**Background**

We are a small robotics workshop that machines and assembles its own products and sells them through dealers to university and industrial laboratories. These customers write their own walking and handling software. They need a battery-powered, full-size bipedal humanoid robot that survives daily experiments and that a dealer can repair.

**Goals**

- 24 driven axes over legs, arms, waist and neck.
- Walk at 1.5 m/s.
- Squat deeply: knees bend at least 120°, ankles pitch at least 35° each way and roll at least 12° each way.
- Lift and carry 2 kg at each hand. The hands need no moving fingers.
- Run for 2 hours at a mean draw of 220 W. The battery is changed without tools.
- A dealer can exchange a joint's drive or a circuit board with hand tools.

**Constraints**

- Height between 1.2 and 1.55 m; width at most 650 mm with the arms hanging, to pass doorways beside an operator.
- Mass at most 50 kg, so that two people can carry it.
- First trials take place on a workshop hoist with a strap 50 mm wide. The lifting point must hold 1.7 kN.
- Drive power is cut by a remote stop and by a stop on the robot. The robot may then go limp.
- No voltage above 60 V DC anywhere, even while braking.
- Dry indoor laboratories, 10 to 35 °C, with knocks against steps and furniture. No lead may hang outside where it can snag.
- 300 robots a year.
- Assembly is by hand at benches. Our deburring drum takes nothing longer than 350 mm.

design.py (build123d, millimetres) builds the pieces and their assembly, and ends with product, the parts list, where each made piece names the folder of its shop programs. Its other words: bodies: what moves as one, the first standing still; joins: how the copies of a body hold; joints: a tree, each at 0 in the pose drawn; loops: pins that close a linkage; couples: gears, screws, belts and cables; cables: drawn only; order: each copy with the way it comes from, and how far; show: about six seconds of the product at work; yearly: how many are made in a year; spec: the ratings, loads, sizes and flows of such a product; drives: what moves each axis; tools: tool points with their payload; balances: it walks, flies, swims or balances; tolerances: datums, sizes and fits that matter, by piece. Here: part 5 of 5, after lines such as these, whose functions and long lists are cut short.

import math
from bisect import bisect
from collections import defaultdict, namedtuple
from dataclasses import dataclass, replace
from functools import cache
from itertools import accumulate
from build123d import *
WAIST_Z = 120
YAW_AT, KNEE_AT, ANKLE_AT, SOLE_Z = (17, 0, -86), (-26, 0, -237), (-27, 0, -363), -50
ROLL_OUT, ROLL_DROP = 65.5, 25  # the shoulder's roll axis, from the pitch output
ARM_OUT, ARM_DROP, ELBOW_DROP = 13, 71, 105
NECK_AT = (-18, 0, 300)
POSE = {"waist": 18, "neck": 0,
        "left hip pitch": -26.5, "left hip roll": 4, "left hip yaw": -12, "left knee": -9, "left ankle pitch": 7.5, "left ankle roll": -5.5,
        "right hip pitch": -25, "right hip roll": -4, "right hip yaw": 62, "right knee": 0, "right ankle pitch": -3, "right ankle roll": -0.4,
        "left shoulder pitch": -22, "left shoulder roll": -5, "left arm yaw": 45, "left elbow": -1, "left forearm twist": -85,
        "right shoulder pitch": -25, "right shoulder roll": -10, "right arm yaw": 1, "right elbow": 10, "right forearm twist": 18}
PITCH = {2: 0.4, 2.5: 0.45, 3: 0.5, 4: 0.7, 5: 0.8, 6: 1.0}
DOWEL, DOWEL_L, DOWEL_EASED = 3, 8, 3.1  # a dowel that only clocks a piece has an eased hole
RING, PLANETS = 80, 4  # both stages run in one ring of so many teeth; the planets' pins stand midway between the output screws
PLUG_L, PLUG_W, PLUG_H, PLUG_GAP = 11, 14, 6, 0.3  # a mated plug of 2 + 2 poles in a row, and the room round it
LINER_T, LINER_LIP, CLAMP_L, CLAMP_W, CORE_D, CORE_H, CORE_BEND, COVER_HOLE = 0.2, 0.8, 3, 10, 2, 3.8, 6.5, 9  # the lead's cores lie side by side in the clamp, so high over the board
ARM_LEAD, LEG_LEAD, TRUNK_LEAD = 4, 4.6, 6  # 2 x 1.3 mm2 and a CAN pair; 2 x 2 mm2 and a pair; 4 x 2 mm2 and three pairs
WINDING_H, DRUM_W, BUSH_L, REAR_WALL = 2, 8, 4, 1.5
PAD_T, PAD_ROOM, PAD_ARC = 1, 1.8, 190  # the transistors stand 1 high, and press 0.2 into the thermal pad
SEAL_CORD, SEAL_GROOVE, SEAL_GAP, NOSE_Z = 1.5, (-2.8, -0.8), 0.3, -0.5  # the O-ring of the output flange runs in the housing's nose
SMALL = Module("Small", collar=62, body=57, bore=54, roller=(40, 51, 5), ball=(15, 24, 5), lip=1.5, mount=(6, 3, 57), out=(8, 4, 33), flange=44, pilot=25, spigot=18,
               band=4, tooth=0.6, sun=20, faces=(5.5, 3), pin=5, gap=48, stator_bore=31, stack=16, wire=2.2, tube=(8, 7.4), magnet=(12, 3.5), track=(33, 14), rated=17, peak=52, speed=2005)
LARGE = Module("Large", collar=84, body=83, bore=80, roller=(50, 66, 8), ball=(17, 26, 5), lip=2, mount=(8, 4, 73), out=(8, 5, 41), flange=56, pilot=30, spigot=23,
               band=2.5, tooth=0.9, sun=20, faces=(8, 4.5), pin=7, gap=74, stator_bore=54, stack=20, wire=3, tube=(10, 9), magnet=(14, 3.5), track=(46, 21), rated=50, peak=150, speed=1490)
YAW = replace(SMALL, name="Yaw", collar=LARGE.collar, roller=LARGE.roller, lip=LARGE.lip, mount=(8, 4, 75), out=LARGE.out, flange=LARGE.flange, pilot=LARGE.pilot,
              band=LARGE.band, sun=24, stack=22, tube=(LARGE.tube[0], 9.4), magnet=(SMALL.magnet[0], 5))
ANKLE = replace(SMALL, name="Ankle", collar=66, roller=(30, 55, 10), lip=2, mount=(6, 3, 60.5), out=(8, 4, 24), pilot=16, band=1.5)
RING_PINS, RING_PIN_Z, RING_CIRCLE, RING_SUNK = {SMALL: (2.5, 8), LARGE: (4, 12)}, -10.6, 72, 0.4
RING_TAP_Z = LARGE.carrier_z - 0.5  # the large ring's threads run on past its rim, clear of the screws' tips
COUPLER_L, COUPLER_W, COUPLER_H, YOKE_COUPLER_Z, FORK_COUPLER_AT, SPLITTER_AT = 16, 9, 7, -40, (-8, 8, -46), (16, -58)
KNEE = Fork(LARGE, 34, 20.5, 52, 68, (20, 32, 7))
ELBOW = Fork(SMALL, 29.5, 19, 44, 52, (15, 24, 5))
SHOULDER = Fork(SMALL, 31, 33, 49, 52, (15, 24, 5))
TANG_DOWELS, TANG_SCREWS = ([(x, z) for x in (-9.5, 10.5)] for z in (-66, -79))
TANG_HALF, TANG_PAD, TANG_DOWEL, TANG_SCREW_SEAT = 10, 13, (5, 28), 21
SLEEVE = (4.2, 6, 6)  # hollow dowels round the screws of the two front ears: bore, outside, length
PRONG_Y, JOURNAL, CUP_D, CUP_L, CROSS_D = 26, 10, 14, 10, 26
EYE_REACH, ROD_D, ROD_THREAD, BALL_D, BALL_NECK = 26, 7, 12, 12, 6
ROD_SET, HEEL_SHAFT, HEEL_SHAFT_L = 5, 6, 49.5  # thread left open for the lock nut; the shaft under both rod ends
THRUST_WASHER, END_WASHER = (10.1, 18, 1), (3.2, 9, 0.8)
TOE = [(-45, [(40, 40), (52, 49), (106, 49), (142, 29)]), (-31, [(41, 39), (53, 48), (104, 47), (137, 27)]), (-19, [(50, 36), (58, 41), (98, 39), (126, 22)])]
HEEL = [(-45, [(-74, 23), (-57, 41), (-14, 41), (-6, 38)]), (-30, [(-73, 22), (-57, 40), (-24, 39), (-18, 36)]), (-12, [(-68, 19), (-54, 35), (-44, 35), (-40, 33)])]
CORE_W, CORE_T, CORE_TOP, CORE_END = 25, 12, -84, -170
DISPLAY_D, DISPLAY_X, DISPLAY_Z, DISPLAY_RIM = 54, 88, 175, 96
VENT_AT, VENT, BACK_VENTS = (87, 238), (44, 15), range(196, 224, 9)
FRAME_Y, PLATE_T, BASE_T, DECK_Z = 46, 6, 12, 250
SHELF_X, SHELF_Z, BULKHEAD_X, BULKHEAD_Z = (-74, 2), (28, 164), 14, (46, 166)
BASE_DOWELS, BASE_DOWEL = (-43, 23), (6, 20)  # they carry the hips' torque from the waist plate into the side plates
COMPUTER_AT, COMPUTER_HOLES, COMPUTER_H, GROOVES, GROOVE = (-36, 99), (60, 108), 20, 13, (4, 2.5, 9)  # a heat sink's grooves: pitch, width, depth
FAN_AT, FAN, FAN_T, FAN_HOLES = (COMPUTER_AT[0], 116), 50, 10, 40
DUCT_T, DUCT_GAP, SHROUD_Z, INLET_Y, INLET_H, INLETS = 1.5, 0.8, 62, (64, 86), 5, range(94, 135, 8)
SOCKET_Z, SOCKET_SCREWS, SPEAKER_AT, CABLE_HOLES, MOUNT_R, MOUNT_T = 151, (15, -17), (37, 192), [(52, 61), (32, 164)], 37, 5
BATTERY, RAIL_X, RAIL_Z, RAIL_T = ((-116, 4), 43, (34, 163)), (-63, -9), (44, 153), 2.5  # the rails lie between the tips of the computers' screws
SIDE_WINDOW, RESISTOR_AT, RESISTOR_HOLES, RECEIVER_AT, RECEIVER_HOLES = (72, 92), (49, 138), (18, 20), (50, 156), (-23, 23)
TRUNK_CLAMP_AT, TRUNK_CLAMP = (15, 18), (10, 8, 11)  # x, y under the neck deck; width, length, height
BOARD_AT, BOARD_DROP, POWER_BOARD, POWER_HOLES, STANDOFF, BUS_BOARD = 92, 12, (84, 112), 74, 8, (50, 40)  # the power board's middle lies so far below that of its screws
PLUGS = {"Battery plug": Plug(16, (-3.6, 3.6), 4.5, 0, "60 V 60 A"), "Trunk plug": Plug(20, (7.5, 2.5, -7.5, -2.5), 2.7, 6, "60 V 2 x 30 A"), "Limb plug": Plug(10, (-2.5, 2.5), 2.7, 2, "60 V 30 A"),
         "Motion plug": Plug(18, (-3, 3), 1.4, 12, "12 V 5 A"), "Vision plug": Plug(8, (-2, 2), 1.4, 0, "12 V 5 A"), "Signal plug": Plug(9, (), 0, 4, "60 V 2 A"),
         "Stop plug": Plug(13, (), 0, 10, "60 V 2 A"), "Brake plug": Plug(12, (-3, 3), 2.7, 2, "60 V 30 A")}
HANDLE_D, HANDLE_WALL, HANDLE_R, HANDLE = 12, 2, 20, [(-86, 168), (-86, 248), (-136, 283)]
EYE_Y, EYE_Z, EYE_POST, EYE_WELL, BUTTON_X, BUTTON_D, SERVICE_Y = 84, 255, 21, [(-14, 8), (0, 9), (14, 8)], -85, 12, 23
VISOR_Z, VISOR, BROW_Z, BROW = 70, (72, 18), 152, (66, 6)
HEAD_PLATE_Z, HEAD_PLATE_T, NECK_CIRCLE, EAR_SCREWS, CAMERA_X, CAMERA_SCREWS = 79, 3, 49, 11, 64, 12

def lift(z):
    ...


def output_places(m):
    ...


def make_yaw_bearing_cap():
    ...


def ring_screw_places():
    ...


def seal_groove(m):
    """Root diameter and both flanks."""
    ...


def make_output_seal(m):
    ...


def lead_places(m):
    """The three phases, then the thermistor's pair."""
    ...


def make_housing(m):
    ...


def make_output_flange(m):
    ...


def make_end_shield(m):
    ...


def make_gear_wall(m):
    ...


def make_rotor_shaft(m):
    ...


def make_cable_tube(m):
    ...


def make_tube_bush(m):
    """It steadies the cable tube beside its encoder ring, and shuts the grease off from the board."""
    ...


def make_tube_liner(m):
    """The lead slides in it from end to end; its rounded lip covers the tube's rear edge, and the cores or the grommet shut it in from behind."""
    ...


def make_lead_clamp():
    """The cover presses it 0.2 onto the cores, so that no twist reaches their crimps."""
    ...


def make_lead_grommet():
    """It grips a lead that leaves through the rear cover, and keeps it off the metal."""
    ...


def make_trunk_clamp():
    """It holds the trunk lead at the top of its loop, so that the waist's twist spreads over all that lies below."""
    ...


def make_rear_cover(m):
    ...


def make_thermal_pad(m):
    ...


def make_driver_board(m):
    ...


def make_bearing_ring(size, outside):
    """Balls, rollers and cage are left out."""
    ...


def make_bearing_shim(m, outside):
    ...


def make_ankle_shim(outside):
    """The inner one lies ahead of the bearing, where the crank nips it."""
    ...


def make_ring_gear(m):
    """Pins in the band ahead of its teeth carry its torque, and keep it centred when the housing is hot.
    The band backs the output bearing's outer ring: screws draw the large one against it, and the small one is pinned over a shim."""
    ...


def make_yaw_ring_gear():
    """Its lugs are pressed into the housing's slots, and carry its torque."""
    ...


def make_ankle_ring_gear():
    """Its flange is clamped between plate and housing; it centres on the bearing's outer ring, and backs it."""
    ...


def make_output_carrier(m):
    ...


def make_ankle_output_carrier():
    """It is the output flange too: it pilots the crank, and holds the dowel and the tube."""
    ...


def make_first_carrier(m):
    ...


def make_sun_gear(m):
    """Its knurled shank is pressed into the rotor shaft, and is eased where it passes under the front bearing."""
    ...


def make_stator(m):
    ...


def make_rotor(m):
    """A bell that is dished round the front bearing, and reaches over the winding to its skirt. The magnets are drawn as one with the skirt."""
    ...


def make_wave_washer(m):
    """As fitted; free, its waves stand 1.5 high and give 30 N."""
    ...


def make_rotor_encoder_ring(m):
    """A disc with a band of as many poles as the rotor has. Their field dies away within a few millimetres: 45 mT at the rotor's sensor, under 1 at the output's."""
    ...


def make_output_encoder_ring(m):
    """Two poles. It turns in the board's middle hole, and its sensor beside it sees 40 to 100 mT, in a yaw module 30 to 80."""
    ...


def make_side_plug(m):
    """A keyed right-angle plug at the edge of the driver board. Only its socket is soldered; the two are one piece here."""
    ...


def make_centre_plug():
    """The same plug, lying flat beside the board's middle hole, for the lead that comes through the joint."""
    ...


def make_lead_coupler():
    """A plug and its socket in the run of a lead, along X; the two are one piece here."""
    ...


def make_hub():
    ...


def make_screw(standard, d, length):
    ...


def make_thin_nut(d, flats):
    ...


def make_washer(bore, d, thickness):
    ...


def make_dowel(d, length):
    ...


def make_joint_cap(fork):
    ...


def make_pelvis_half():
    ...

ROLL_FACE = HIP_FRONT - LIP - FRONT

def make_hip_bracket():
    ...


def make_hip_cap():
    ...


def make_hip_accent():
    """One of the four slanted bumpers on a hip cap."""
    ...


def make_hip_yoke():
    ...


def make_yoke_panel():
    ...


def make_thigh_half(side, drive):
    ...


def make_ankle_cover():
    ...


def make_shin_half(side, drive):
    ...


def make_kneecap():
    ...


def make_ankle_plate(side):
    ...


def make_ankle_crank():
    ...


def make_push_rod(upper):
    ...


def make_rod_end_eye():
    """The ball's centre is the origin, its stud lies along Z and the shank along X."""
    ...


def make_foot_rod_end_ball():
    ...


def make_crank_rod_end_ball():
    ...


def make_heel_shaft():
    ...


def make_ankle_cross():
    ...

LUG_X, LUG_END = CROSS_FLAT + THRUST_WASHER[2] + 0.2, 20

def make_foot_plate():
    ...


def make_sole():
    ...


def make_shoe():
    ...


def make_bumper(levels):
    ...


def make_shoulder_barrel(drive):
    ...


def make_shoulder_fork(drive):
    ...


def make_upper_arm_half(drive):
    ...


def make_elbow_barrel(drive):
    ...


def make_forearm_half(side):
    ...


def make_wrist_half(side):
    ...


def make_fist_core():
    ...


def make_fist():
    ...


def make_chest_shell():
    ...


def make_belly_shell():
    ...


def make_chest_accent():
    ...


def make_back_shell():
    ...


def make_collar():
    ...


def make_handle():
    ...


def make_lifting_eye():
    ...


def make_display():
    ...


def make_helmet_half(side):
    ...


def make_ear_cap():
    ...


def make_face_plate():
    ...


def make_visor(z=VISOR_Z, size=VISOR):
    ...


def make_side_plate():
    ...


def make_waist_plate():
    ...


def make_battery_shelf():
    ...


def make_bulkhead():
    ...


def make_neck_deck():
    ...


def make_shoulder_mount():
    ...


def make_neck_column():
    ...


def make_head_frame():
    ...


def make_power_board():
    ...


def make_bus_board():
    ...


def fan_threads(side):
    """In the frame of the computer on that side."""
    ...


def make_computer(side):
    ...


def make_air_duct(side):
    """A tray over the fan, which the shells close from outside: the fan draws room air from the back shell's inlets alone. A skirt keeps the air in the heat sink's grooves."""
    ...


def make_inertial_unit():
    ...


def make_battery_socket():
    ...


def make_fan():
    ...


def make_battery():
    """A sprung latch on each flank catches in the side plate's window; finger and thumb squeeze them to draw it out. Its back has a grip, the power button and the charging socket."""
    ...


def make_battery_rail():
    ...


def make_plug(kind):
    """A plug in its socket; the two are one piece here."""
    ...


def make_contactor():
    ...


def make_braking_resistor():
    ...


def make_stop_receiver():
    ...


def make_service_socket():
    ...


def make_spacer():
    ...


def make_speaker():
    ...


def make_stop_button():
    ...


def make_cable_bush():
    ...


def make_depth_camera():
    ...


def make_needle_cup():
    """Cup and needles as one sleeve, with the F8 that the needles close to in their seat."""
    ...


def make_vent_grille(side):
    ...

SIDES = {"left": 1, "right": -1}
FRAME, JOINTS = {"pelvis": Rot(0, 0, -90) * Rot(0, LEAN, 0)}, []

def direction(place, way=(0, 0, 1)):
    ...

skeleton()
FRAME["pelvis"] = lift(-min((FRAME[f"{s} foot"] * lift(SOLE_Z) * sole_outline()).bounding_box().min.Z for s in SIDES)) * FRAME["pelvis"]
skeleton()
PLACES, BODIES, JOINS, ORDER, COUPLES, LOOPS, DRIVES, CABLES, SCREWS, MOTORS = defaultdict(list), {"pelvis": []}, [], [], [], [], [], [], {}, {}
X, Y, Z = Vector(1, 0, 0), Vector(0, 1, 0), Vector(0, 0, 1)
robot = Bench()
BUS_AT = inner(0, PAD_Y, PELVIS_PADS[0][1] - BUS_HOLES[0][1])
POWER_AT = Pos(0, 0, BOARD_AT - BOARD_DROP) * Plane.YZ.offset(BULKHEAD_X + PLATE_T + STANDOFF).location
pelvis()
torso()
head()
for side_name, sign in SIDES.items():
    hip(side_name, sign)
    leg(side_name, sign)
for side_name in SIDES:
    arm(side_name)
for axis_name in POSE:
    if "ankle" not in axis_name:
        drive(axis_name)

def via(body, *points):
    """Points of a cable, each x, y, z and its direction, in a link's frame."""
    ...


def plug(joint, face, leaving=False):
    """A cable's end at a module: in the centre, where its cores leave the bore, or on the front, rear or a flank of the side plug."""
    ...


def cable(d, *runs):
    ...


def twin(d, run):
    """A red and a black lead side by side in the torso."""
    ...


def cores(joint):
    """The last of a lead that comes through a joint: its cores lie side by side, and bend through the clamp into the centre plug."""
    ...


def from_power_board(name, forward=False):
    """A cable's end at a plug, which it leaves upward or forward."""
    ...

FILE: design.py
def wiring():
    x, bus_z = POWER_AT.position.X + 5.6, BUS_AT.position.Z
    (low_x, low_z), (high_x, high_z) = CABLE_HOLES
    half, yoke_x, (fork_x, fork_y, fork_z) = COUPLER_L / 2, ROLL_FACE + LARGE.grip + COUPLER_H / 2, Vector(FORK_COUPLER_AT) + X * COUPLER_H / 2
    twin(4.5, via("torso", from_power_board("battery"), (BULKHEAD_X + PLATE_T, -1, SOCKET_Z, -1, 0.3, 0), (BULKHEAD_X, 0, SOCKET_Z, -1, 0, 0)))
    clamp, gap_x = Vector(*TRUNK_CLAMP_AT, DECK_Z - TRUNK_CLAMP[2] / 2), (BATTERY[0][1] + BULKHEAD_X) / 2
    cable(TRUNK_LEAD, via("torso", from_power_board("legs", True), (60, 0, 82, 0, 0, 1), (58, 0, 160, -0.1, 0, 1), (30, -5, 224, -0.6, 0.1, 1), *((*(clamp + k * Y * TRUNK_CLAMP[1] / 2), 0, 1, 0) for k in (-1, 1)),
                          (18, 41.5, 224, 0.1, 0, -1), (gap_x, 30, 168, 0, 0, -1), (gap_x, 28, 125, 0, -0.1, -1), (gap_x, 0, 36, 0, 0, -1), (0, 0, 0, 0, 0, -1)),
          via("pelvis", (0, 0, WAIST_Z + YAW.hood_z - 2, 0, 0, -1), (0, 8.4, bus_z - 7.5, 0, 0, -1)))
    cable(ARM_LEAD, via("torso", from_power_board("neck"), (25, 7, 172, -1, -0.5, 1.4)), plug("neck", "rear"))
    cable(3, via("torso", from_power_board("stop"), (x - 1, -19, 168, 0, 0, 1), (x - 4, -16, 200, 0, 0, 1), (-18, -38, 222, -1, 0, 0), (BUTTON_X + 8, -8, 218, -1, 1, 0), (BUTTON_X, 0, DECK_Z + PLATE_T - 20, 0, 0, 1)))
    cable(3, via("torso", from_power_board("stop", True), (RECEIVER_AT[0], -22, 143, 0, 0, 1), (RECEIVER_AT[0], 12 - FRAME_Y, RECEIVER_AT[1], 0, -1, 0)))
    cable(LEG_LEAD, via("pelvis", (20, 6.4, bus_z + 7.5, 0.8, -0.5, 0.3)), plug("waist", "rear"))
    cable(2, via("pelvis", (-18, 4.4, bus_z, 0, -1, 0), (-10, -6, bus_z - 5, 1, -0.6, 0), (-3, -9, bus_z + 2, 0, 0, 1)))
    cable(ARM_LEAD, via("torso", from_power_board("brake", True), (54, 28, 104, 0, 0.4, 1), (54, 38, RESISTOR_AT[1] - 7, 0, 0, 1)))
    cable(3, via("torso", (-3, 65, 141, 1, 0, 0), (22, 63, 157, 1, 0, 0.7), (high_x + 2, 49, high_z - 2, 0, -1, 0), (42, 0, high_z, 0, -1, 0), (high_x + 2, -49, high_z - 2, 0, -1, 0),
                 (22, -63, 154, -1, 0, -0.7), (-3, -65, 137, -1, 0, 0)))
    cable(3, via("torso", (-3, -57, 144, 1, 0, 0), (20, -61, 160, 1, 0, 0.7), (high_x - 1, -51, high_z + 3, 0, 1, 0), (high_x - 1, -43, high_z + 3, 0, 1, 0), (16, -38, 190, -1, 0, 1), (-18, -38, 212, -1, 0, 0), (BUTTON_X + 12, -30, 214, -1, 0.4, 0.2),
                 (BUTTON_X, -SERVICE_Y, DECK_Z + PLATE_T - 20, 0, 0, 1)))
    cable(2, via("torso", (-3, 60, 141, 1, 0, 0), (52, 60, 164, 1, 0, 0.4), (70, 42, 170, 0, -1, 0), (70, 14, DISPLAY_Z, 0, -1, 0), (DISPLAY_X - 4, 0, DISPLAY_Z, 1, 0, 0)))
    twin(1.2, via("torso", (-3, 56, 145, 1, 0, 0), (SPEAKER_AT[0] - 5, 55, SPEAKER_AT[1] - 8.6, 0.5, 0, 1)))
    cable(2.5, via("torso", (-3, -61, 141, 1, 0, 0), (22, -61, 157, 1, 0, 0.7), (high_x, -49, high_z, 0, 1, 0), (14, -16, 178, -1, 1, 0.4), (NECK_AT[0], 0, 192, 0, 0, 1)),
          via("head", (0, 0, HEAD_PLATE_Z, 0, 0, 1), (22, 12, HEAD_PLATE_Z + 14, 1, 0.6, 0), (42, 30, HEAD_PLATE_Z, 0, 0, -1), (CAMERA_X - 12, 20, HEAD_PLATE_Z - 10, 1, -0.4, 0)))
    for m, body, fixed, _ in MOTORS.values():
        for p, d in zip(lead_places(m), (m.wire, m.wire, m.wire, 1.8)):
            cable(d, [[body, (fixed * p * lift(z)).position, direction(fixed * p)] for z in (m.end_z - m.shield_z + 2, m.end_z - m.board_z)])
    for s, k in SIDES.items():
        cable(5 if k > 0 else 3, via("torso", from_power_board(s, True), (low_x, k * 38, low_z, 0, k, 0), (low_x, k * 51, low_z, 0, k, 0), (low_x - 16, k * 67, low_z, -1, 0, 0), (-3, k * 59, low_z, -1, 0, 0)))
        cable(2, via("torso", (-3, k * 60, FAN_AT[1], 1, 0, 0), (5.5, k * 68.5, FAN_AT[1], 0, k, 0), (-3, k * 77, FAN_AT[1], -1, 0, 0), (FAN_AT[0] + FAN / 2, k * 77, FAN_AT[1], -1, 0, 0)))
        for joint in ("shoulder pitch", "shoulder roll", "arm yaw", "elbow", "hip pitch", "hip roll", "hip yaw", "knee"):
            cores(f"{s} {joint}")
        cable(ARM_LEAD, via("torso", from_power_board(f"{s} arm"), (x, k * 26, 196, 0, 0, 1), (17, k * 30, 212, -1, 0.3 * k, 0), (3, k * 48, 212, 0, k, 0)), plug(f"{s} shoulder pitch", "rear"))
        cable(ARM_LEAD, plug(f"{s} shoulder pitch", "centre", True), via(f"{s} shoulder", (-48, 0, ROLL_DROP, 1, 0, 0)), plug(f"{s} shoulder roll", "front"))
        cable(ARM_LEAD, plug(f"{s} shoulder roll", "centre", True),
              via(f"{s} fork", (0, SHOULDER.face - 5, 0, 0, 1, 0), (0, SHOULDER.face + 8, -13, 0, 0, -1), (0, SHOULDER.face + 7, -33.5, 0, 0, -1), (-1, 25, -46, -0.3, -1, 0), (fork_x, fork_y + half, fork_z, 0, -1, 0)))
        cable(ARM_LEAD, via(f"{s} fork", (fork_x, fork_y - half, fork_z, 0, -1, 0), (5, -13, -48, 1, 0, -0.2), (ARM_OUT, -5, -55, 0.2, 1, -1), (ARM_OUT, 0, -66, 0, 0, -1)), plug(f"{s} arm yaw", "centre"))
        cable(ARM_LEAD, plug(f"{s} arm yaw", "flank", True),
              via(f"{s} upper arm", (-14, 27.5, -55, 1, 0.5, -0.2), (0, ELBOW.face + 5, -69, 0, 0.35, -1), (0, ELBOW.face + 7.8, 13 - ELBOW_DROP, 0, 0, -1), (0, ELBOW.face - 5, -ELBOW_DROP, 0, -1, 0)), plug(f"{s} elbow", "centre"))
        cable(ARM_LEAD, plug(f"{s} elbow", "front", True), via(f"{s} forearm", (0, -2, -50, 0, 0.1, -1), (2.5, 0, -77.5, 0, 0, -1), (-10.5, 0, -90.5, -1, 0, -0.1), (-24.5, 0, -101.8, -0.2, 0, -1)))
        cable(LEG_LEAD, via("pelvis", (k * 22, 8.4, 26, k, 0, 0)), plug(f"{s} hip pitch", "flank"))
        cable(LEG_LEAD, plug(f"{s} hip pitch", "centre", True),
              via(f"{s} hip", (0, -58, 0, 0, 1, 0), (-14, -44, 0, -1, 0, 0), (-21, -44, 0, -1, 0, 0), (-35, -30, 0, 0, 1, 0), (-35, 27, 0, 0, 1, 0)), plug(f"{s} hip roll", "rear"))
        cable(LEG_LEAD, plug(f"{s} hip roll", "centre", True), via(f"{s} yoke", (45, 0, 0, 1, 0, 0), (yoke_x, 0, -14, 0, 0, -1), (yoke_x, 0, YOKE_COUPLER_Z + half, 0, 0, -1)))
        cable(LEG_LEAD, via(f"{s} yoke", (yoke_x, 0, YOKE_COUPLER_Z - half, 0, 0, -1), (yoke_x, 0, -59, 0, 0, -1), (49, 0, -68, -1, 0, 0), (31, 0, -68, -1, 0, 0), (YAW_AT[0], 0, -82, 0, 0, -1)), plug(f"{s} hip yaw", "centre"))
        kx, _, kz = KNEE_AT
        cable(LEG_LEAD, plug(f"{s} hip yaw", "flank" if k > 0 else "other flank", True),
              via(f"{s} thigh", (26, -k * 24, -76, -0.4, 0, -1), (-17, -k * 24, kz + 85, -0.4, -0.3 * k, -1), (kx, -k * (KNEE.face + 9), kz + 34, 0, -0.1 * k, -1), (kx, -k * (KNEE.face + 9.4), kz + 14, 0, 0, -1),
                  (kx, -k * (KNEE.face - 4.6), kz, 0, k, 0)), plug(f"{s} knee", "centre"))
        (split_x, split_z), split_y = SPLITTER_AT, k * (KNEE.tongue - 3 - COUPLER_H / 2)
        cable(LEG_LEAD, plug(f"{s} knee", "front", True), via(f"{s} shin", (0, k * 19, -44, 0, -k, 0), (8, k * 10, -45, 1, 0, 0), (split_x, split_y, split_z + half, 0.5, 0, -1)))
        cable(LEG_LEAD, via(f"{s} shin", (split_x - 2.3, split_y, split_z - half, 0, 0, -1)), plug(f"{s} upper ankle crank", "front"))
        cable(LEG_LEAD, via(f"{s} shin", (split_x + 2.3, split_y, split_z - half, 0, 0, -1), (22, k * 8, -100, 0, -0.2 * k, -1), (21.3, k * 3, -122, -0.1, -0.1 * k, -1), (-7, k * 1.7, -151, -1, 0, -0.12),
                            (-37, k * 1.7, -184, 0, 0, -1), (-26, -k * 7, -207, 0.7, -0.7 * k, -0.55)), plug(f"{s} lower ankle crank", "front"))


wiring()

# ---- What each piece is
SILVER, GREY, BLACK, RED = "#868b93 metallic paint", "#3d3f43 paint", "#1b1c1f plastic", "#d0372d plastic"
CAST, HARD, SOFT, SHEET = "aluminium A356", "aluminium 7075-T6", "aluminium 6061-T6", "aluminium 5052-H32"
MADE = {
    (CAST, SILVER): ["Hip yoke", "Fork drive half", "Fork idler half", "Upper arm drive half", "Upper arm idler half", "Forearm screwed half", "Forearm threaded half", "Wrist front", "Wrist back",
                     *(f"{s.title()} {which} {link}" for s in SIDES for which in ("inner", "outer") for link in ("thigh", "shin"))],
    (CAST, GREY): ["Pelvis half", "Hip bracket", "Hip cap", "Shoulder drive half", "Shoulder idler half", "Elbow drive half", "Elbow idler half", "Shoulder mount", "Foot plate"],
    (HARD, "black anodised aluminium"): ["Small housing", "Large housing", "Yaw housing", "Yaw bearing cap", "Ankle housing", "Ankle crank"],
    ("aluminium A380", "aluminium"): ["Small rear cover", "Large rear cover"],
    (HARD, "aluminium"): ["Hub", *(f"{m.name} {part}" for m in (YAW, SMALL, LARGE) for part in ("output flange", "rotor shaft"))],
    (SOFT, "aluminium"): ["Waist plate", "Battery shelf", "Bulkhead", "Ankle plate A", "Ankle plate B", "Fist core", *(f"{m.name} {part}" for m in (SMALL, LARGE) for part in ("gear wall", "end shield"))],
    (SOFT, "black anodised aluminium"): ["Side plate", "Neck deck", "Neck column"],
    (SHEET, "aluminium"): ["Head frame"],
    (SHEET, GREY): ["Joint cap", "Knee disc", "Ear cap"],
    (SHEET, SILVER): ["Yoke panel", "Ankle cover"],
    ("stainless steel 304", "stainless steel"): ["Small cable tube", "Large cable tube", "Yaw cable tube"],
    ("alloy steel 42CrMo4", "chrome"): ["Handle"],  # 42CrMo4 tube, hardened and tempered
    ("stainless steel 303", "stainless steel"): ["Long push rod", "Short push rod"],
    ("case-hardening steel 16MnCr5", "blackened steel"): ["Ankle cross"],
    ("PC-ABS", SILVER): ["Chest shell", "Back shell", "Face plate"],
    ("PC-ABS", "#4a4c50 paint"): ["Left helmet half", "Right helmet half"],
    ("PC-ABS", BLACK): ["Belly shell", "Shoe"],
    ("PC", "#101216 plastic"): ["Visor", "Brow window"],
    ("acrylic", RED): ["Chest accent"],
    ("rubber", "#d0372d rubber"): ["Hip accent"],
    ("rubber", "#17181a rubber"): ["Sole", "Collar"],
    ("rubber", "#34352f rubber"): ["Fist"],
    ("rubber", "#9a9da1 rubber"): ["Toe cap", "Heel cap"],
    ("PA12", SILVER): ["Kneecap"],
    ("PA12", BLACK): ["Left vent grille", "Right vent grille", "Left air duct", "Right air duct"],
    ("FR4", "#17603a plastic"): ["Small driver board", "Large driver board", "Power board", "Bus board"],
}


def thread(d, start, end, male=False, pitch=None):
    return {"male": male, "d": d, "pitch": pitch or PITCH[d], "from": start, "to": end}


def bought(name, grams, finish="steel", material="steel", **more):
    return {"bought": name, "grams": grams, "finish": finish, "material": material, **more}


PIECES = {name: {"folder": name.lower().replace(" ", "_"), "material": material, "finish": finish} for (material, finish), names in MADE.items() for name in names}
for m, grams in ((SMALL, (54, 92, 37, 5, 122, 75)), (LARGE, (150, 245, 112, 12, 300, 145)), (YAW, (44, 170, 36, 6, 160, 93))):
    gears = f"two-stage planetary reducer gear set, {m.ratio:.3g}:1, module {m.tooth}, {PLANETS} planets, case-hardened, hollow suns with profile shift 0.4, ring with pin holes, lugs or a flange"
    motor = (f"frameless torque motor with outer rotor, stator {m.gap} x {m.stack}, {2 * m.track[1]} poles, 48 V, "
             f"{m.rated / m.ratio / 0.9:.2f} N m rated, {m.peak / m.ratio / 0.9:.2f} N m peak, with thermistor")
    names = ("ring gear", "output carrier", "first carrier", "sun gear", "stator", "rotor")
    PIECES |= {f"{m.name} {name}": bought(unit, g, "copper" if name == "stator" else "steel") for name, unit, g in zip(names, [gears] * 4 + [motor] * 2, grams)}
    PIECES |= {f"{m.name} tube liner": bought(f"thin-wall PTFE tube {m.tube[1]} x {m.way:g}, flanged at one end", 0.6 if m is SMALL else 0.8, "#d9d6cc plastic", "PTFE"),
               f"{m.name} output encoder ring": bought(f"absolute encoder ring magnet {m.magnet[0]} x {m.tube[0]} x {m.magnet[1]}, NdFeB N42SH, diametral", 1.3 if m is YAW else 2, "nickel", "NdFeB")}
    PIECES[f"{m.name} output carrier"]["threads"] = [thread(m.out[1], (p * lift(m.flange_z)).position, (p * lift(m.carrier_z)).position) for p in output_places(m)]
for m, roller, ball, grams in ((SMALL, "RAU4005", 6802, (10, 20)), (LARGE, "CRBS508VUU, sealed, full complement,", 6803, (38, 46))):
    PIECES |= {f"{m.name} output bearing {ring} ring": bought("crossed roller bearing {} {} x {} x {}".format(roller, *m.roller), g) for ring, g in zip(("inner", "outer"), grams)}
    PIECES |= {f"{m.name} rotor bearing {ring} ring": {"bought": f"BEARING {ball}"} for ring in ("inner", "outer")}
    PIECES |= {f"{m.name} wave washer": bought(f"wave washer for bearing {ball}", 0.4, material="spring steel"),
               f"{m.name} output seal": {"bought": f"ORING {seal_groove(m)[0]}x{SEAL_CORD}", "material": "rubber NBR"},
               f"{m.name} tube bush": bought(f"PTFE plain bush {m.tube[0]} x {m.tube[0] + 2} x {BUSH_L}", 0.3, "#d9d6cc plastic", "PTFE"),
               f"{m.name} ring pin": {"bought": "ISO2338 {}x{}".format(*RING_PINS[m])},
               **{f"{m.name} {ring} shim": bought(f"precision shim for a bearing's {ring} ring of {d}, picked from 0.15 to 0.4 in steps of 0.025", d / 100, material="spring steel") for ring, d in zip(("inner", "outer"), m.roller)},
               f"{m.name} thermal pad": bought(f"self-adhesive thermal pad {PAD_T} thick, 5 W/mK, die-cut for a board of {m.board}", 0.6 if m is SMALL else 2, "#8fa3b8 rubber", "silicone"),
               f"{m.name} rotor encoder ring": bought(f"magnetic encoder ring {m.track[0]}, NdFeB, {m.track[1]} pole pairs, on an aluminium hub of bore {m.ball[0]}", 3 if m is SMALL else 5, "aluminium", "aluminium"),
               f"{m.name} side plug": bought(f"keyed right-angle plug with crimp contacts and socket, 2 + 2 poles, 60 V 30 A, {PLUG_H} high, reach {m.body / 2:.0f}", 3, "#d8b21c plastic", "PA6")}
PIECES |= {"Ankle ring gear": PIECES["Small ring gear"] | {"grams": 76},
           "Ankle output carrier": PIECES["Small output carrier"] | {"grams": 104, "threads": [thread(ANKLE.out[1], p.position, (p * lift(ANKLE.carrier_z)).position) for p in output_places(ANKLE)]},
           **{f"Ankle output bearing {ring} ring": bought("crossed roller bearing CRBH3010AUU, sealed, {} x {} x {}".format(*ANKLE.roller), g) for ring, g in (("inner", 42), ("outer", 78))},
           **{f"Ankle {ring} shim": bought(f"precision shim for a bearing's {ring} ring of {d}, picked from {sizes} in steps of 0.025", g, material="spring steel")
              for ring, d, sizes, g in zip(("inner", "outer"), ANKLE.roller, ("0.95 to 1.2", "0.15 to 0.4"), (2.5, 0.9))}}
PIECES["Large ring gear"]["threads"] = [thread(3, *((p.position.X, p.position.Y, z) for z in (LARGE.roller_z, RING_TAP_Z))) for p in ring_screw_places()]
PIECES |= {kind: bought(f"keyed plug with crimp contacts and socket, {len(p.pins) + p.signals} poles, {p.width} wide, {p.rating}", round(0.3 * p.width), "#d8b21c plastic", "PA6") for kind, p in PLUGS.items()}
PIECES |= {f"{name} {ring} ring": {"bought": f"BEARING {number}"} for name, number in (("Knee idler", 6804), ("Arm idler", 6802)) for ring in ("inner", "outer")}
PIECES |= SCREWS | {
    "Dowel": {"bought": f"ISO2338 {DOWEL}x{DOWEL_L}"},
    "Waist dowel": {"bought": "ISO2338 {}x{}".format(*BASE_DOWEL)},
    "Tang dowel": {"bought": "ISO2338 {}x{}".format(*TANG_DOWEL)},
    "Hollow dowel": bought("hardened hollow dowel for M4, {} x {} m6 x {}".format(*SLEEVE), 0.7),
    "Rod lock nut": {"bought": "ISO4035 M6"},
    "Button nut": {"bought": f"ISO4035 M{BUTTON_D}x0.75"},
    "Ankle pin": bought(f"hardened and ground pin to ISO 8734, {JOURNAL} x {2 * LUG_END}, 60 HRC", 24, material="bearing steel 100Cr6"),
    "Heel shaft": bought(f"hardened and ground shaft {HEEL_SHAFT} g6 x {HEEL_SHAFT_L}, both ends tapped M3, 58 HRC", 10, material="bearing steel 100Cr6",
                         threads=[thread(3, (0, 0, k * HEEL_SHAFT_L / 2), (0, 0, k * (HEEL_SHAFT_L / 2 - 6.5))) for k in (1, -1)]),
    "End washer": bought("large washer to ISO 7093, {} x {} x {}".format(*END_WASHER), 0.3),
    "Thrust washer": bought("polymer thrust washer 10 x 18 x 1", 0.3, BLACK, "PA6"),
    "Cable bush": bought("snap-in cable bush for a hole of 12 in a panel of 6", 0.4, BLACK, "PA6"),
    "Battery rail": bought("nylon slide strip 10 x 2.5", 2, BLACK, "PA6"),
    "Needle cup": bought("drawn cup needle bearing HK1010", 4),
    "Foot rod end ball": bought("rod end M6, bore 6, wide angle", 5),
    "Crank rod end ball": bought("studded rod end M6, wide angle", 7, threads=[thread(6, (0, 0, -BALL_NECK), (0, 0, -BALL_NECK - 6), True)]),
    **{f"{end} rod end eye": bought(unit, 14, threads=[thread(6, (EYE_REACH, 0, 0), (EYE_REACH - ROD_THREAD - 0.8, 0, 0))])
       for end, unit in (("Crank", "studded rod end M6, wide angle"), ("Foot", "rod end M6, bore 6, wide angle"))},
    "Centre plug": bought(f"keyed side-entry plug with crimp contacts and socket, 2 + 2 poles, 60 V 30 A, {PLUG_H} high", 3, "#d8b21c plastic", "PA6"),
    "Lead clamp": bought("self-adhesive slit silicone cable clamp for four cores", 0.2, "#17181a rubber", "silicone"),
    "Lead grommet": bought(f"rubber grommet for a lead of {TRUNK_LEAD}, hole {COVER_HOLE}, panel {REAR_WALL}", 0.3, "#17181a rubber", "rubber"),
    "Trunk clamp": bought(f"self-adhesive slit silicone cable clamp for a lead of {TRUNK_LEAD}", 0.8, "#17181a rubber", "silicone"),
    "Lead coupler": bought("keyed in-line plug and socket with crimp contacts, 2 + 2 poles, 60 V 30 A", 3, "#d8b21c plastic", "PA6"),
    "Lead splitter": bought("keyed Y connector, one socket to two moulded-in leads, 2 + 2 poles, 60 V 30 A", 3, "#d8b21c plastic", "PA6"),
    "Contactor": bought("DC power relay with magnetic blow-out, 1 make contact, 72 V 80 A, coil 12 V 1.6 W", 40, BLACK, "PBT"),
    "Braking resistor": bought("aluminium-housed braking resistor 2.2 ohm, 600 J in a pulse, with a thermostat that opens at 100 C", 18, "aluminium", "aluminium"),
    "Service socket": bought("Ethernet panel socket M12", 8, BLACK, "PA6", threads=[thread(BUTTON_D, (0, 0, 0), (0, 0, -15), True, 0.75)]),
    "Spacer": bought(f"spacer 3.2 x 6 x {STANDOFF}", 1, "brass", "brass"),
    "Battery": bought("lithium battery pack 13S2P 46.8 V 10 Ah, 54.6 V full, with 100 A protection board, thermistor, power button with soft start, charging socket and two latches", 2600, BLACK, "PC-ABS V0"),
    "Battery socket": bought("keyed, polarised blade socket for the battery, 2 poles, 60 V 80 A", 14, BLACK, "PA6"),
    **{name: bought(unit, 260, "black anodised aluminium", "aluminium", threads=[thread(3, (*p, COMPUTER_H), (*p, COMPUTER_H - GROOVE[2])) for p in fan_threads(side)]) for name, side, unit in (
        ("Motion computer", 1, "x86 computer with five CAN FD ports, Ethernet, a watchdog's switched 12 V output and heat sink, 12 V 15 W"),
        ("Vision computer", -1, "GPU computer with two Ethernet ports and heat sink, 12 V 25 W"))},
    "Fan": bought(f"fan {FAN} x {FAN_T}, 12 V 1.5 W", 20, BLACK, "PBT"),
    "Speaker": bought("speaker 32 mm 4 ohm 3 W with microphones", 16, BLACK, "ABS"),
    "Display": bought("round touch display 2.1 inch, 5 V 1 W", 22, "#141c2a plastic", "glass"),
    "Stop button": bought("latching stop button M12, two normally closed contacts, 60 V 1 A", 6, RED, "PA6", threads=[thread(BUTTON_D, (0, 0, 0), (0, 0, -15), True, 0.75)]),
    "Stop receiver": bought("radio stop receiver with a contact that opens when the signal is lost and a reset contact, 12 V 0.5 W, paired with a hand-held remote control with mushroom button and reset key, which is packed beside the robot", 20, BLACK, "ABS"),
    "Inertial unit": bought("inertial measurement unit with CAN FD, 60 V 1 W", 12, "black anodised aluminium", "aluminium"),
    "Depth camera": bought("stereo depth camera, USB, 5 V 2 W", 50, "aluminium", "aluminium", threads=[thread(3, (0, k * CAMERA_SCREWS, 0), (0, k * CAMERA_SCREWS, -6)) for k in (1, -1)]),
    "Lifting eye": bought("lifting eye M6 with long collar", 42, "stainless steel", "stainless steel", threads=[thread(6, (0, 0, 0), (0, 0, -10), True)]),
}


def copies(piece, shape):
    return [place * shape for place in PLACES[piece]]


def posture(seconds, **angles):
    return {"move": {name: angles.get(name.replace(" ", "_"), start) - start for name, start in POSE.items()}, "seconds": seconds}


SHOW = [
    posture(1.2, waist=-10, right_hip_yaw=0, left_hip_pitch=-85, left_hip_roll=12, left_hip_yaw=0, left_knee=85, left_ankle_pitch=-20, right_shoulder_pitch=-70, right_shoulder_roll=10, right_elbow=-70,
            left_shoulder_pitch=15, left_shoulder_roll=20, left_arm_yaw=0, left_elbow=-40),
    posture(1.2, waist=10, left_hip_yaw=0, right_hip_yaw=0, right_hip_pitch=-85, right_hip_roll=12, right_knee=85, right_ankle_pitch=-20, right_ankle_roll=8, left_shoulder_pitch=-70, left_shoulder_roll=10,
            left_arm_yaw=0, left_elbow=-70, right_shoulder_pitch=15, right_shoulder_roll=20, right_elbow=-40),
    posture(1.2, waist=-30, neck=25, right_hip_yaw=20, left_shoulder_pitch=-110, left_shoulder_roll=8, left_arm_yaw=0, left_forearm_twist=0, right_shoulder_pitch=-50, right_shoulder_roll=20, right_elbow=-110),
    posture(1.2, waist=25, neck=-25, right_hip_yaw=20, right_shoulder_roll=95, right_arm_yaw=70, right_elbow=-80, right_forearm_twist=-60, left_shoulder_roll=25, left_elbow=-60),
    posture(1.2),
]

if __name__ == "__main__":
    assembly = Compound(children=[
        *copies("Pelvis half", make_pelvis_half()),  # Pelvis half
        *copies("Dowel", make_dowel(DOWEL, DOWEL_L)),  # Dowel
        *copies("Waist dowel", make_dowel(*BASE_DOWEL)),  # Waist dowel
        *copies("Tang dowel", make_dowel(*TANG_DOWEL)),  # Tang dowel
        *copies("Hollow dowel", make_washer(*SLEEVE)),  # Hollow dowel
        *copies("Small ring pin", make_dowel(*RING_PINS[SMALL])),  # Small ring pin
        *copies("Small inner shim", make_bearing_shim(SMALL, False)),  # Small inner shim
        *copies("Small outer shim", make_bearing_shim(SMALL, True)),  # Small outer shim
        *copies("Small tube liner", make_tube_liner(SMALL)),  # Small tube liner
        *copies("Large ring pin", make_dowel(*RING_PINS[LARGE])),  # Large ring pin
        *copies("Large inner shim", make_bearing_shim(LARGE, False)),  # Large inner shim
        *copies("Large outer shim", make_bearing_shim(LARGE, True)),  # Large outer shim
        *copies("Large tube liner", make_tube_liner(LARGE)),  # Large tube liner
        *copies("Lead clamp", make_lead_clamp()),  # Lead clamp
        *copies("Lead grommet", make_lead_grommet()),  # Lead grommet
        *copies("Trunk clamp", make_trunk_clamp()),  # Trunk clamp
        *copies("Centre plug", make_centre_plug()),  # Centre plug
        *copies("Bus board", make_bus_board()),  # Bus board
        *copies("Battery plug", make_plug("Battery plug")),  # Battery plug
        *copies("Trunk plug", make_plug("Trunk plug")),  # Trunk plug
        *copies("Limb plug", make_plug("Limb plug")),  # Limb plug
        *copies("Motion plug", make_plug("Motion plug")),  # Motion plug
        *copies("Vision plug", make_plug("Vision plug")),  # Vision plug
        *copies("Signal plug", make_plug("Signal plug")),  # Signal plug
        *copies("Stop plug", make_plug("Stop plug")),  # Stop plug
        *copies("Brake plug", make_plug("Brake plug")),  # Brake plug
        *copies("Lead coupler", make_lead_coupler()),  # Lead coupler
        *copies("Lead splitter", make_lead_coupler()),  # Lead splitter
        *copies("Contactor", make_contactor()),  # Contactor
        *copies("Braking resistor", make_braking_resistor()),  # Braking resistor
        *copies("Service socket", make_service_socket()),  # Service socket
        *copies("Inertial unit", make_inertial_unit()),  # Inertial unit
        *copies("Waist plate", make_waist_plate()),  # Waist plate
        *copies("Bulkhead", make_bulkhead()),  # Bulkhead
        *copies("Battery socket", make_battery_socket()),  # Battery socket
        *copies("Spacer", make_spacer()),  # Spacer
        *copies("Power board", make_power_board()),  # Power board
        *copies("Side plate", make_side_plate()),  # Side plate
        *copies("Battery rail", make_battery_rail()),  # Battery rail
        *copies("Cable bush", make_cable_bush()),  # Cable bush
        *copies("Speaker", make_speaker()),  # Speaker
        *copies("Battery shelf", make_battery_shelf()),  # Battery shelf
        *copies("Neck deck", make_neck_deck()),  # Neck deck
        *copies("Stop button", make_stop_button()),  # Stop button
        *copies("Button nut", make_thin_nut(BUTTON_D, 18)),  # Button nut
        *copies("Handle", make_handle()),  # Handle
        *copies("Shoulder mount", make_shoulder_mount()),  # Shoulder mount
        *copies("Motion computer", make_computer(1)),  # Motion computer
        *copies("Fan", make_fan()),  # Fan
        *copies("Vision computer", make_computer(-1)),  # Vision computer
        *copies("Left air duct", make_air_duct(1)),  # Left air duct
        *copies("Right air duct", make_air_duct(-1)),  # Right air duct
        *copies("Stop receiver", make_stop_receiver()),  # Stop receiver
        *copies("Collar", make_collar()),  # Collar
        *copies("Belly shell", make_belly_shell()),  # Belly shell
        *copies("Chest shell", make_chest_shell()),  # Chest shell
        *copies("Back shell", make_back_shell()),  # Back shell
        *copies("Display", make_display()),  # Display
        *copies("Chest accent", make_chest_accent()),  # Chest accent
        *copies("Left vent grille", make_vent_grille(1)),  # Left vent grille
        *copies("Lifting eye", make_lifting_eye()),  # Lifting eye
        *copies("Right vent grille", make_vent_grille(-1)),  # Right vent grille
        *copies("Battery", make_battery()),  # Battery
        *copies("Neck column", make_neck_column()),  # Neck column
        *copies("Head frame", make_head_frame()),  # Head frame
        *copies("Depth camera", make_depth_camera()),  # Depth camera
        *copies("Face plate", make_face_plate()),  # Face plate
        *copies("Left helmet half", make_helmet_half(1)),  # Left helmet half
        *copies("Ear cap", make_ear_cap()),  # Ear cap
        *copies("Right helmet half", make_helmet_half(-1)),  # Right helmet half
        *copies("Visor", make_visor()),  # Visor
        *copies("Brow window", make_visor(BROW_Z, BROW)),  # Brow window
        *copies("Hip bracket", make_hip_bracket()),  # Hip bracket
        *copies("Hip cap", make_hip_cap()),  # Hip cap
        *copies("Hip accent", make_hip_accent()),  # Hip accent
        *copies("Left inner shin", make_shin_half(-1, True)),  # Left inner shin
        *copies("Ankle cover", make_ankle_cover()),  # Ankle cover

        *copies("Needle cup", make_needle_cup()),  # Needle cup
        *copies("Ankle plate B", make_ankle_plate(-1)),  # Ankle plate B
        *copies("Ankle crank", make_ankle_crank()),  # Ankle crank
        *copies("Crank rod end ball", make_crank_rod_end_ball()),  # Crank rod end ball
        *copies("Crank rod end eye", make_rod_end_eye()),  # Crank rod end eye
        *copies("Foot rod end ball", make_foot_rod_end_ball()),  # Foot rod end ball
        *copies("Foot rod end eye", make_rod_end_eye()),  # Foot rod end eye
        *copies("Long push rod", make_push_rod(True)),  # Long push rod
        *copies("Rod lock nut", make_thin_nut(6, 10)),  # Rod lock nut
        *copies("Left outer shin", make_shin_half(1, False)),  # Left outer shin
        *copies("Knee idler inner ring", make_bearing_ring(KNEE.idler, False)),  # Knee idler inner ring
        *copies("Knee idler outer ring", make_bearing_ring(KNEE.idler, True)),  # Knee idler outer ring
        *copies("Ankle plate A", make_ankle_plate(1)),  # Ankle plate A
        *copies("Short push rod", make_push_rod(False)),  # Short push rod
        *copies("Ankle cross", make_ankle_cross()),  # Ankle cross
        *copies("Thrust washer", make_washer(*THRUST_WASHER)),  # Thrust washer
        *copies("Foot plate", make_foot_plate()),  # Foot plate
        *copies("Ankle pin", make_dowel(JOURNAL, 2 * LUG_END)),  # Ankle pin
        *copies("Sole", make_sole()),  # Sole
        *copies("Shoe", make_shoe()),  # Shoe
        *copies("Toe cap", make_bumper(TOE)),  # Toe cap
        *copies("Heel cap", make_bumper(HEEL)),  # Heel cap
        *copies("Heel shaft", make_heel_shaft()),  # Heel shaft
        *copies("End washer", make_washer(*END_WASHER)),  # End washer
        *copies("Kneecap", make_kneecap()),  # Kneecap
        *copies("Left inner thigh", make_thigh_half(-1, True)),  # Left inner thigh
        *copies("Left outer thigh", make_thigh_half(1, False)),  # Left outer thigh
        *copies("Knee disc", make_joint_cap(KNEE)),  # Knee disc
        *copies("Hip yoke", make_hip_yoke()),  # Hip yoke
        *copies("Yoke panel", make_yoke_panel()),  # Yoke panel
        *copies("Right inner shin", make_shin_half(1, True)),  # Right inner shin
        *copies("Right outer shin", make_shin_half(-1, False)),  # Right outer shin
        *copies("Right inner thigh", make_thigh_half(1, True)),  # Right inner thigh
        *copies("Right outer thigh", make_thigh_half(-1, False)),  # Right outer thigh
        *copies("Hub", make_hub()),  # Hub
        *copies("Shoulder drive half", make_shoulder_barrel(True)),  # Shoulder drive half
        *copies("Shoulder idler half", make_shoulder_barrel(False)),  # Shoulder idler half
        *copies("Arm idler inner ring", make_bearing_ring(ELBOW.idler, False)),  # Arm idler inner ring
        *copies("Arm idler outer ring", make_bearing_ring(ELBOW.idler, True)),  # Arm idler outer ring
        *copies("Elbow drive half", make_elbow_barrel(True)),  # Elbow drive half
        *copies("Elbow idler half", make_elbow_barrel(False)),  # Elbow idler half
        *copies("Forearm threaded half", make_forearm_half(-1)),  # Forearm threaded half
        *copies("Forearm screwed half", make_forearm_half(1)),  # Forearm screwed half
        *copies("Wrist back", make_wrist_half(-1)),  # Wrist back
        *copies("Fist core", make_fist_core()),  # Fist core
        *copies("Wrist front", make_wrist_half(1)),  # Wrist front
        *copies("Fist", make_fist()),  # Fist
        *copies("Upper arm drive half", make_upper_arm_half(True)),  # Upper arm drive half
        *copies("Upper arm idler half", make_upper_arm_half(False)),  # Upper arm idler half
        *copies("Joint cap", make_joint_cap(ELBOW)),  # Joint cap
        *copies("Fork drive half", make_shoulder_fork(True)),  # Fork drive half
        *copies("Fork idler half", make_shoulder_fork(False)),  # Fork idler half
        *copies("Large housing", make_housing(LARGE)),  # Large housing
        *copies("Large output bearing inner ring", make_bearing_ring(LARGE.roller, False)),  # Large output bearing inner ring
        *copies("Large output bearing outer ring", make_bearing_ring(LARGE.roller, True)),  # Large output bearing outer ring
        *copies("Large ring gear", make_ring_gear(LARGE)),  # Large ring gear
        *copies("Large output carrier", make_output_carrier(LARGE)),  # Large output carrier
        *copies("Large first carrier", make_first_carrier(LARGE)),  # Large first carrier
        *copies("Large sun gear", make_sun_gear(LARGE)),  # Large sun gear
        *copies("Large output flange", make_output_flange(LARGE)),  # Large output flange
        *copies("Large cable tube", make_cable_tube(LARGE)),  # Large cable tube
        *copies("Large gear wall", make_gear_wall(LARGE)),  # Large gear wall
        *copies("Large stator", make_stator(LARGE)),  # Large stator
        *copies("Large rotor shaft", make_rotor_shaft(LARGE)),  # Large rotor shaft
        *copies("Large rotor", make_rotor(LARGE)),  # Large rotor
        *copies("Large rotor bearing inner ring", make_bearing_ring(LARGE.ball, False)),  # Large rotor bearing inner ring
        *copies("Large rotor bearing outer ring", make_bearing_ring(LARGE.ball, True)),  # Large rotor bearing outer ring
        *copies("Large wave washer", make_wave_washer(LARGE)),  # Large wave washer
        *copies("Large end shield", make_end_shield(LARGE)),  # Large end shield
        *copies("Large rotor encoder ring", make_rotor_encoder_ring(LARGE)),  # Large rotor encoder ring
        *copies("Large output encoder ring", make_output_encoder_ring(LARGE)),  # Large output encoder ring
        *copies("Large driver board", make_driver_board(LARGE)),  # Large driver board
        *copies("Large side plug", make_side_plug(LARGE)),  # Large side plug
        *copies("Large output seal", make_output_seal(LARGE)),  # Large output seal
        *copies("Large tube bush", make_tube_bush(LARGE)),  # Large tube bush
        *copies("Large thermal pad", make_thermal_pad(LARGE)),  # Large thermal pad
        *copies("Large rear cover", make_rear_cover(LARGE)),  # Large rear cover
        *copies("Small housing", make_housing(SMALL)),  # Small housing
        *copies("Small output bearing inner ring", make_bearing_ring(SMALL.roller, False)),  # Small output bearing inner ring
        *copies("Small output bearing outer ring", make_bearing_ring(SMALL.roller, True)),  # Small output bearing outer ring
        *copies("Small ring gear", make_ring_gear(SMALL)),  # Small ring gear
        *copies("Small output carrier", make_output_carrier(SMALL)),  # Small output carrier
        *copies("Small first carrier", make_first_carrier(SMALL)),  # Small first carrier
        *copies("Small sun gear", make_sun_gear(SMALL)),  # Small sun gear
        *copies("Small output flange", make_output_flange(SMALL)),  # Small output flange
        *copies("Small cable tube", make_cable_tube(SMALL)),  # Small cable tube
        *copies("Small gear wall", make_gear_wall(SMALL)),  # Small gear wall
        *copies("Small stator", make_stator(SMALL)),  # Small stator
        *copies("Small rotor shaft", make_rotor_shaft(SMALL)),  # Small rotor shaft
        *copies("Small rotor", make_rotor(SMALL)),  # Small rotor
        *copies("Small rotor bearing inner ring", make_bearing_ring(SMALL.ball, False)),  # Small rotor bearing inner ring
        *copies("Small rotor bearing outer ring", make_bearing_ring(SMALL.ball, True)),  # Small rotor bearing outer ring
        *copies("Small wave washer", make_wave_washer(SMALL)),  # Small wave washer
        *copies("Small end shield", make_end_shield(SMALL)),  # Small end shield
        *copies("Small rotor encoder ring", make_rotor_encoder_ring(SMALL)),  # Small rotor encoder ring
        *copies("Small output encoder ring", make_output_encoder_ring(SMALL)),  # Small output encoder ring
        *copies("Small driver board", make_driver_board(SMALL)),  # Small driver board
        *copies("Small side plug", make_side_plug(SMALL)),  # Small side plug
        *copies("Small output seal", make_output_seal(SMALL)),  # Small output seal
        *copies("Small tube bush", make_tube_bush(SMALL)),  # Small tube bush
        *copies("Small thermal pad", make_thermal_pad(SMALL)),  # Small thermal pad
        *copies("Small rear cover", make_rear_cover(SMALL)),  # Small rear cover
        *copies("Ankle housing", make_housing(ANKLE)),  # Ankle housing
        *copies("Ankle ring gear", make_ankle_ring_gear()),  # Ankle ring gear
        *copies("Ankle output carrier", make_ankle_output_carrier()),  # Ankle output carrier
        *copies("Ankle output bearing inner ring", make_bearing_ring(ANKLE.roller, False)),  # Ankle output bearing inner ring
        *copies("Ankle output bearing outer ring", make_bearing_ring(ANKLE.roller, True)),  # Ankle output bearing outer ring
        *copies("Ankle inner shim", make_ankle_shim(False)),  # Ankle inner shim
        *copies("Ankle outer shim", make_ankle_shim(True)),  # Ankle outer shim
        *copies("Yaw housing", make_housing(YAW)),  # Yaw housing
        *copies("Yaw bearing cap", make_yaw_bearing_cap()),  # Yaw bearing cap
        *copies("Yaw ring gear", make_yaw_ring_gear()),  # Yaw ring gear
        *copies("Yaw output carrier", make_output_carrier(YAW)),  # Yaw output carrier
        *copies("Yaw output flange", make_output_flange(YAW)),  # Yaw output flange
        *copies("Yaw cable tube", make_cable_tube(YAW)),  # Yaw cable tube
        *copies("Yaw tube liner", make_tube_liner(YAW)),  # Yaw tube liner
        *copies("Yaw first carrier", make_first_carrier(YAW)),  # Yaw first carrier
        *copies("Yaw sun gear", make_sun_gear(YAW)),  # Yaw sun gear
        *copies("Yaw rotor shaft", make_rotor_shaft(YAW)),  # Yaw rotor shaft
        *copies("Yaw rotor", make_rotor(YAW)),  # Yaw rotor
        *copies("Yaw stator", make_stator(YAW)),  # Yaw stator
        *copies("Yaw output encoder ring", make_output_encoder_ring(YAW)),  # Yaw output encoder ring
        *copies("Cap screw M2.5x8", make_screw("ISO4762", 2.5, 8)),  # Cap screw M2.5x8
        *copies("Cap screw M2x6", make_screw("ISO4762", 2, 6)),  # Cap screw M2x6
        *copies("Cap screw M3x12", make_screw("ISO4762", 3, 12)),  # Cap screw M3x12
        *copies("Cap screw M3x16", make_screw("ISO4762", 3, 16)),  # Cap screw M3x16
        *copies("Cap screw M3x25", make_screw("ISO4762", 3, 25)),  # Cap screw M3x25
        *copies("Cap screw M3x6", make_screw("ISO4762", 3, 6)),  # Cap screw M3x6
        *copies("Cap screw M3x8", make_screw("ISO4762", 3, 8)),  # Cap screw M3x8
        *copies("Cap screw M4x12", make_screw("ISO4762", 4, 12)),  # Cap screw M4x12
        *copies("Cap screw M4x14", make_screw("ISO4762", 4, 14)),  # Cap screw M4x14
        *copies("Cap screw M4x16", make_screw("ISO4762", 4, 16)),  # Cap screw M4x16
        *copies("Cap screw M4x18", make_screw("ISO4762", 4, 18)),  # Cap screw M4x18
        *copies("Cap screw M4x20", make_screw("ISO4762", 4, 20)),  # Cap screw M4x20
        *copies("Cap screw M5x16", make_screw("ISO4762", 5, 16)),  # Cap screw M5x16
        *copies("Cap screw M5x20", make_screw("ISO4762", 5, 20)),  # Cap screw M5x20
        *copies("Cap screw M5x40", make_screw("ISO4762", 5, 40)),  # Cap screw M5x40
        *copies("Countersunk screw M2x5", make_screw("ISO10642", 2, 5)),  # Countersunk screw M2x5
        *copies("Countersunk screw M3x12", make_screw("ISO10642", 3, 12)),  # Countersunk screw M3x12
        *copies("Countersunk screw M3x16", make_screw("ISO10642", 3, 16)),  # Countersunk screw M3x16
        *copies("Countersunk screw M3x18", make_screw("ISO10642", 3, 18)),  # Countersunk screw M3x18
        *copies("Countersunk screw M3x8", make_screw("ISO10642", 3, 8)),  # Countersunk screw M3x8
        *copies("Countersunk screw M4x10", make_screw("ISO10642", 4, 10)),  # Countersunk screw M4x10
        *copies("Countersunk screw M4x25", make_screw("ISO10642", 4, 25)),  # Countersunk screw M4x25
        *copies("Countersunk screw M4x8", make_screw("ISO10642", 4, 8)),  # Countersunk screw M4x8
        *copies("Countersunk screw M5x20", make_screw("ISO10642", 5, 20)),  # Countersunk screw M5x20
        *copies("Set screw M2x5", make_screw("ISO4026", 2, 5)),  # Set screw M2x5
        *copies("Set screw M4x5", make_screw("ISO4026", 4, 5)),  # Set screw M4x5
        *copies("Tapping screw 2.9x9.5", make_screw("TAPPING", 2.9, 9.5)),  # Tapping screw 2.9x9.5
    ])

product = {
    "name": "Bipedal humanoid robot, 1.39 m, 24 axes",
    "yearly": 300,
    "pieces": PIECES,
    "bodies": BODIES,
    # The half shells also clamp the collars and hubs that lie in their parting; only their screws are listed
    "joins": JOINS,
    # The ranges are the controller's, which also keeps the limbs clear of each other.
    "joints": JOINTS,
    "loops": LOOPS,
    "couples": COUPLES,
    "drives": DRIVES,
    "balances": True,
    "tools": [{"on": f"Fist-{n + 1}", "at": (FRAME[f"{s} wrist"] * lift(CORE_END - 10)).position, "payload_kg": 2} for n, s in enumerate(SIDES)],
    # Battery rail: pack, 39 to 54.6 V, switched on softly by its own button, through the blade socket, leads of 6 mm2 and a slow 50 A maxi fuse. The controller holds bursts under 90 A.
    # Motor bus: the battery rail behind the contactor, which closes once a resistor has charged the bus. Above 57.5 V a chopper puts the braking resistor across it,
    # behind a 7.5 A fuse of its own: if the chopper sticks, that opens within 0.2 s, or 270 of the resistor's 600 J.
    # Above 58.5 V a comparator on each driver board shorts its motor through the three lower transistors, even with the driver switched off, so that no braking current returns to the bus.
    # Stop loop: the motion computer's watchdog output, the stop button, the resistor's thermostat and the radio receiver, in series, feed the contactor's coil and the precharge.
    # Any of them drops a latch, which only the remote control's reset sets again. The button's second contact and the latch tell the motion computer, which switches every driver off. The computers stay on.
    # Branches of the motor bus: each leg a slow 30 A maxi fuse, which passes 90 A for a second, and a pair of 2 mm2 in the trunk; each arm and the neck 15 A. All stand in holders behind the front shells.
    # The waist shares the left leg's pair, and the inertial unit has a fuse that resets itself, so that the pelvis holds nothing to be changed.
    # Two 12 V rails, each with a 4 A converter on the power board: 1.9 A for the motion computer with its fan, display and speaker, the contactor and the receiver; 2.4 A for the vision computer with its fan and camera.
    # Ethernet joins the computers and the service socket.
    # Each motor, its thermistor and its two encoders are served by the driver board in the back of its module; there are no brakes.
    # Phase currents, rated and peak: small 17 and 50 A in leads of 1.5 mm2, measured to 66 A; large 36 and 107 A in leads of 4 mm2, measured to 132 A.
    # Five CAN FD buses at 5 Mbit/s serve every axis at 1 kHz. Each is a line with 120 ohms at both ends; the last driver's are set by its solder jumper.
    # Each arm: shoulder pitch, shoulder roll, coupler, arm yaw, elbow, forearm twist. Each leg: trunk, bus board, hip pitch, hip roll, coupler, hip yaw, knee, splitter, both ankle drives.
    # The fifth bus runs from the neck past the motion computer and down the trunk to the inertial unit and the waist.
    "cables": CABLES,
    "order": ORDER,
    "show": SHOW,
    # The waist's dowel holes are reamed through both plates once their screws are tight. Those at the tang are blind in the forearm, so each casting holds their places closely.
    "tolerances": {"together": [["Waist plate", "Side plate"]],
                   **{piece: {"features": [{"at": (x, y, z), "size": "H7", "position": 0.015} for x, z in TANG_DOWELS]} for piece, y in (
                       ("Elbow drive half", TANG_HALF / 2), ("Elbow idler half", -TANG_HALF / 2), ("Forearm screwed half", TANG_HALF + 2), ("Forearm threaded half", -TANG_HALF - 2))}},
    "spec": {"grams": 41000, "volts": 46.8, "watts": 220, "run_hours": 2, "loads": [{"on": "Handle-1", "newtons": 1700, "way": [0, 0, 1], "at": (FRAME["torso"] * Pos(HANDLE[2][0], 0, HANDLE[2][1])).position}],
             "flows": [{"of": "air", "bar": 0, "in": (FRAME["torso"] * Pos(-95, k * sum(INLET_Y) / 2, FAN_AT[1])).position, "out": (FRAME["torso"] * Pos(-108, 0, BACK_VENTS[0] + 2)).position} for k in (1, -1)]},
}
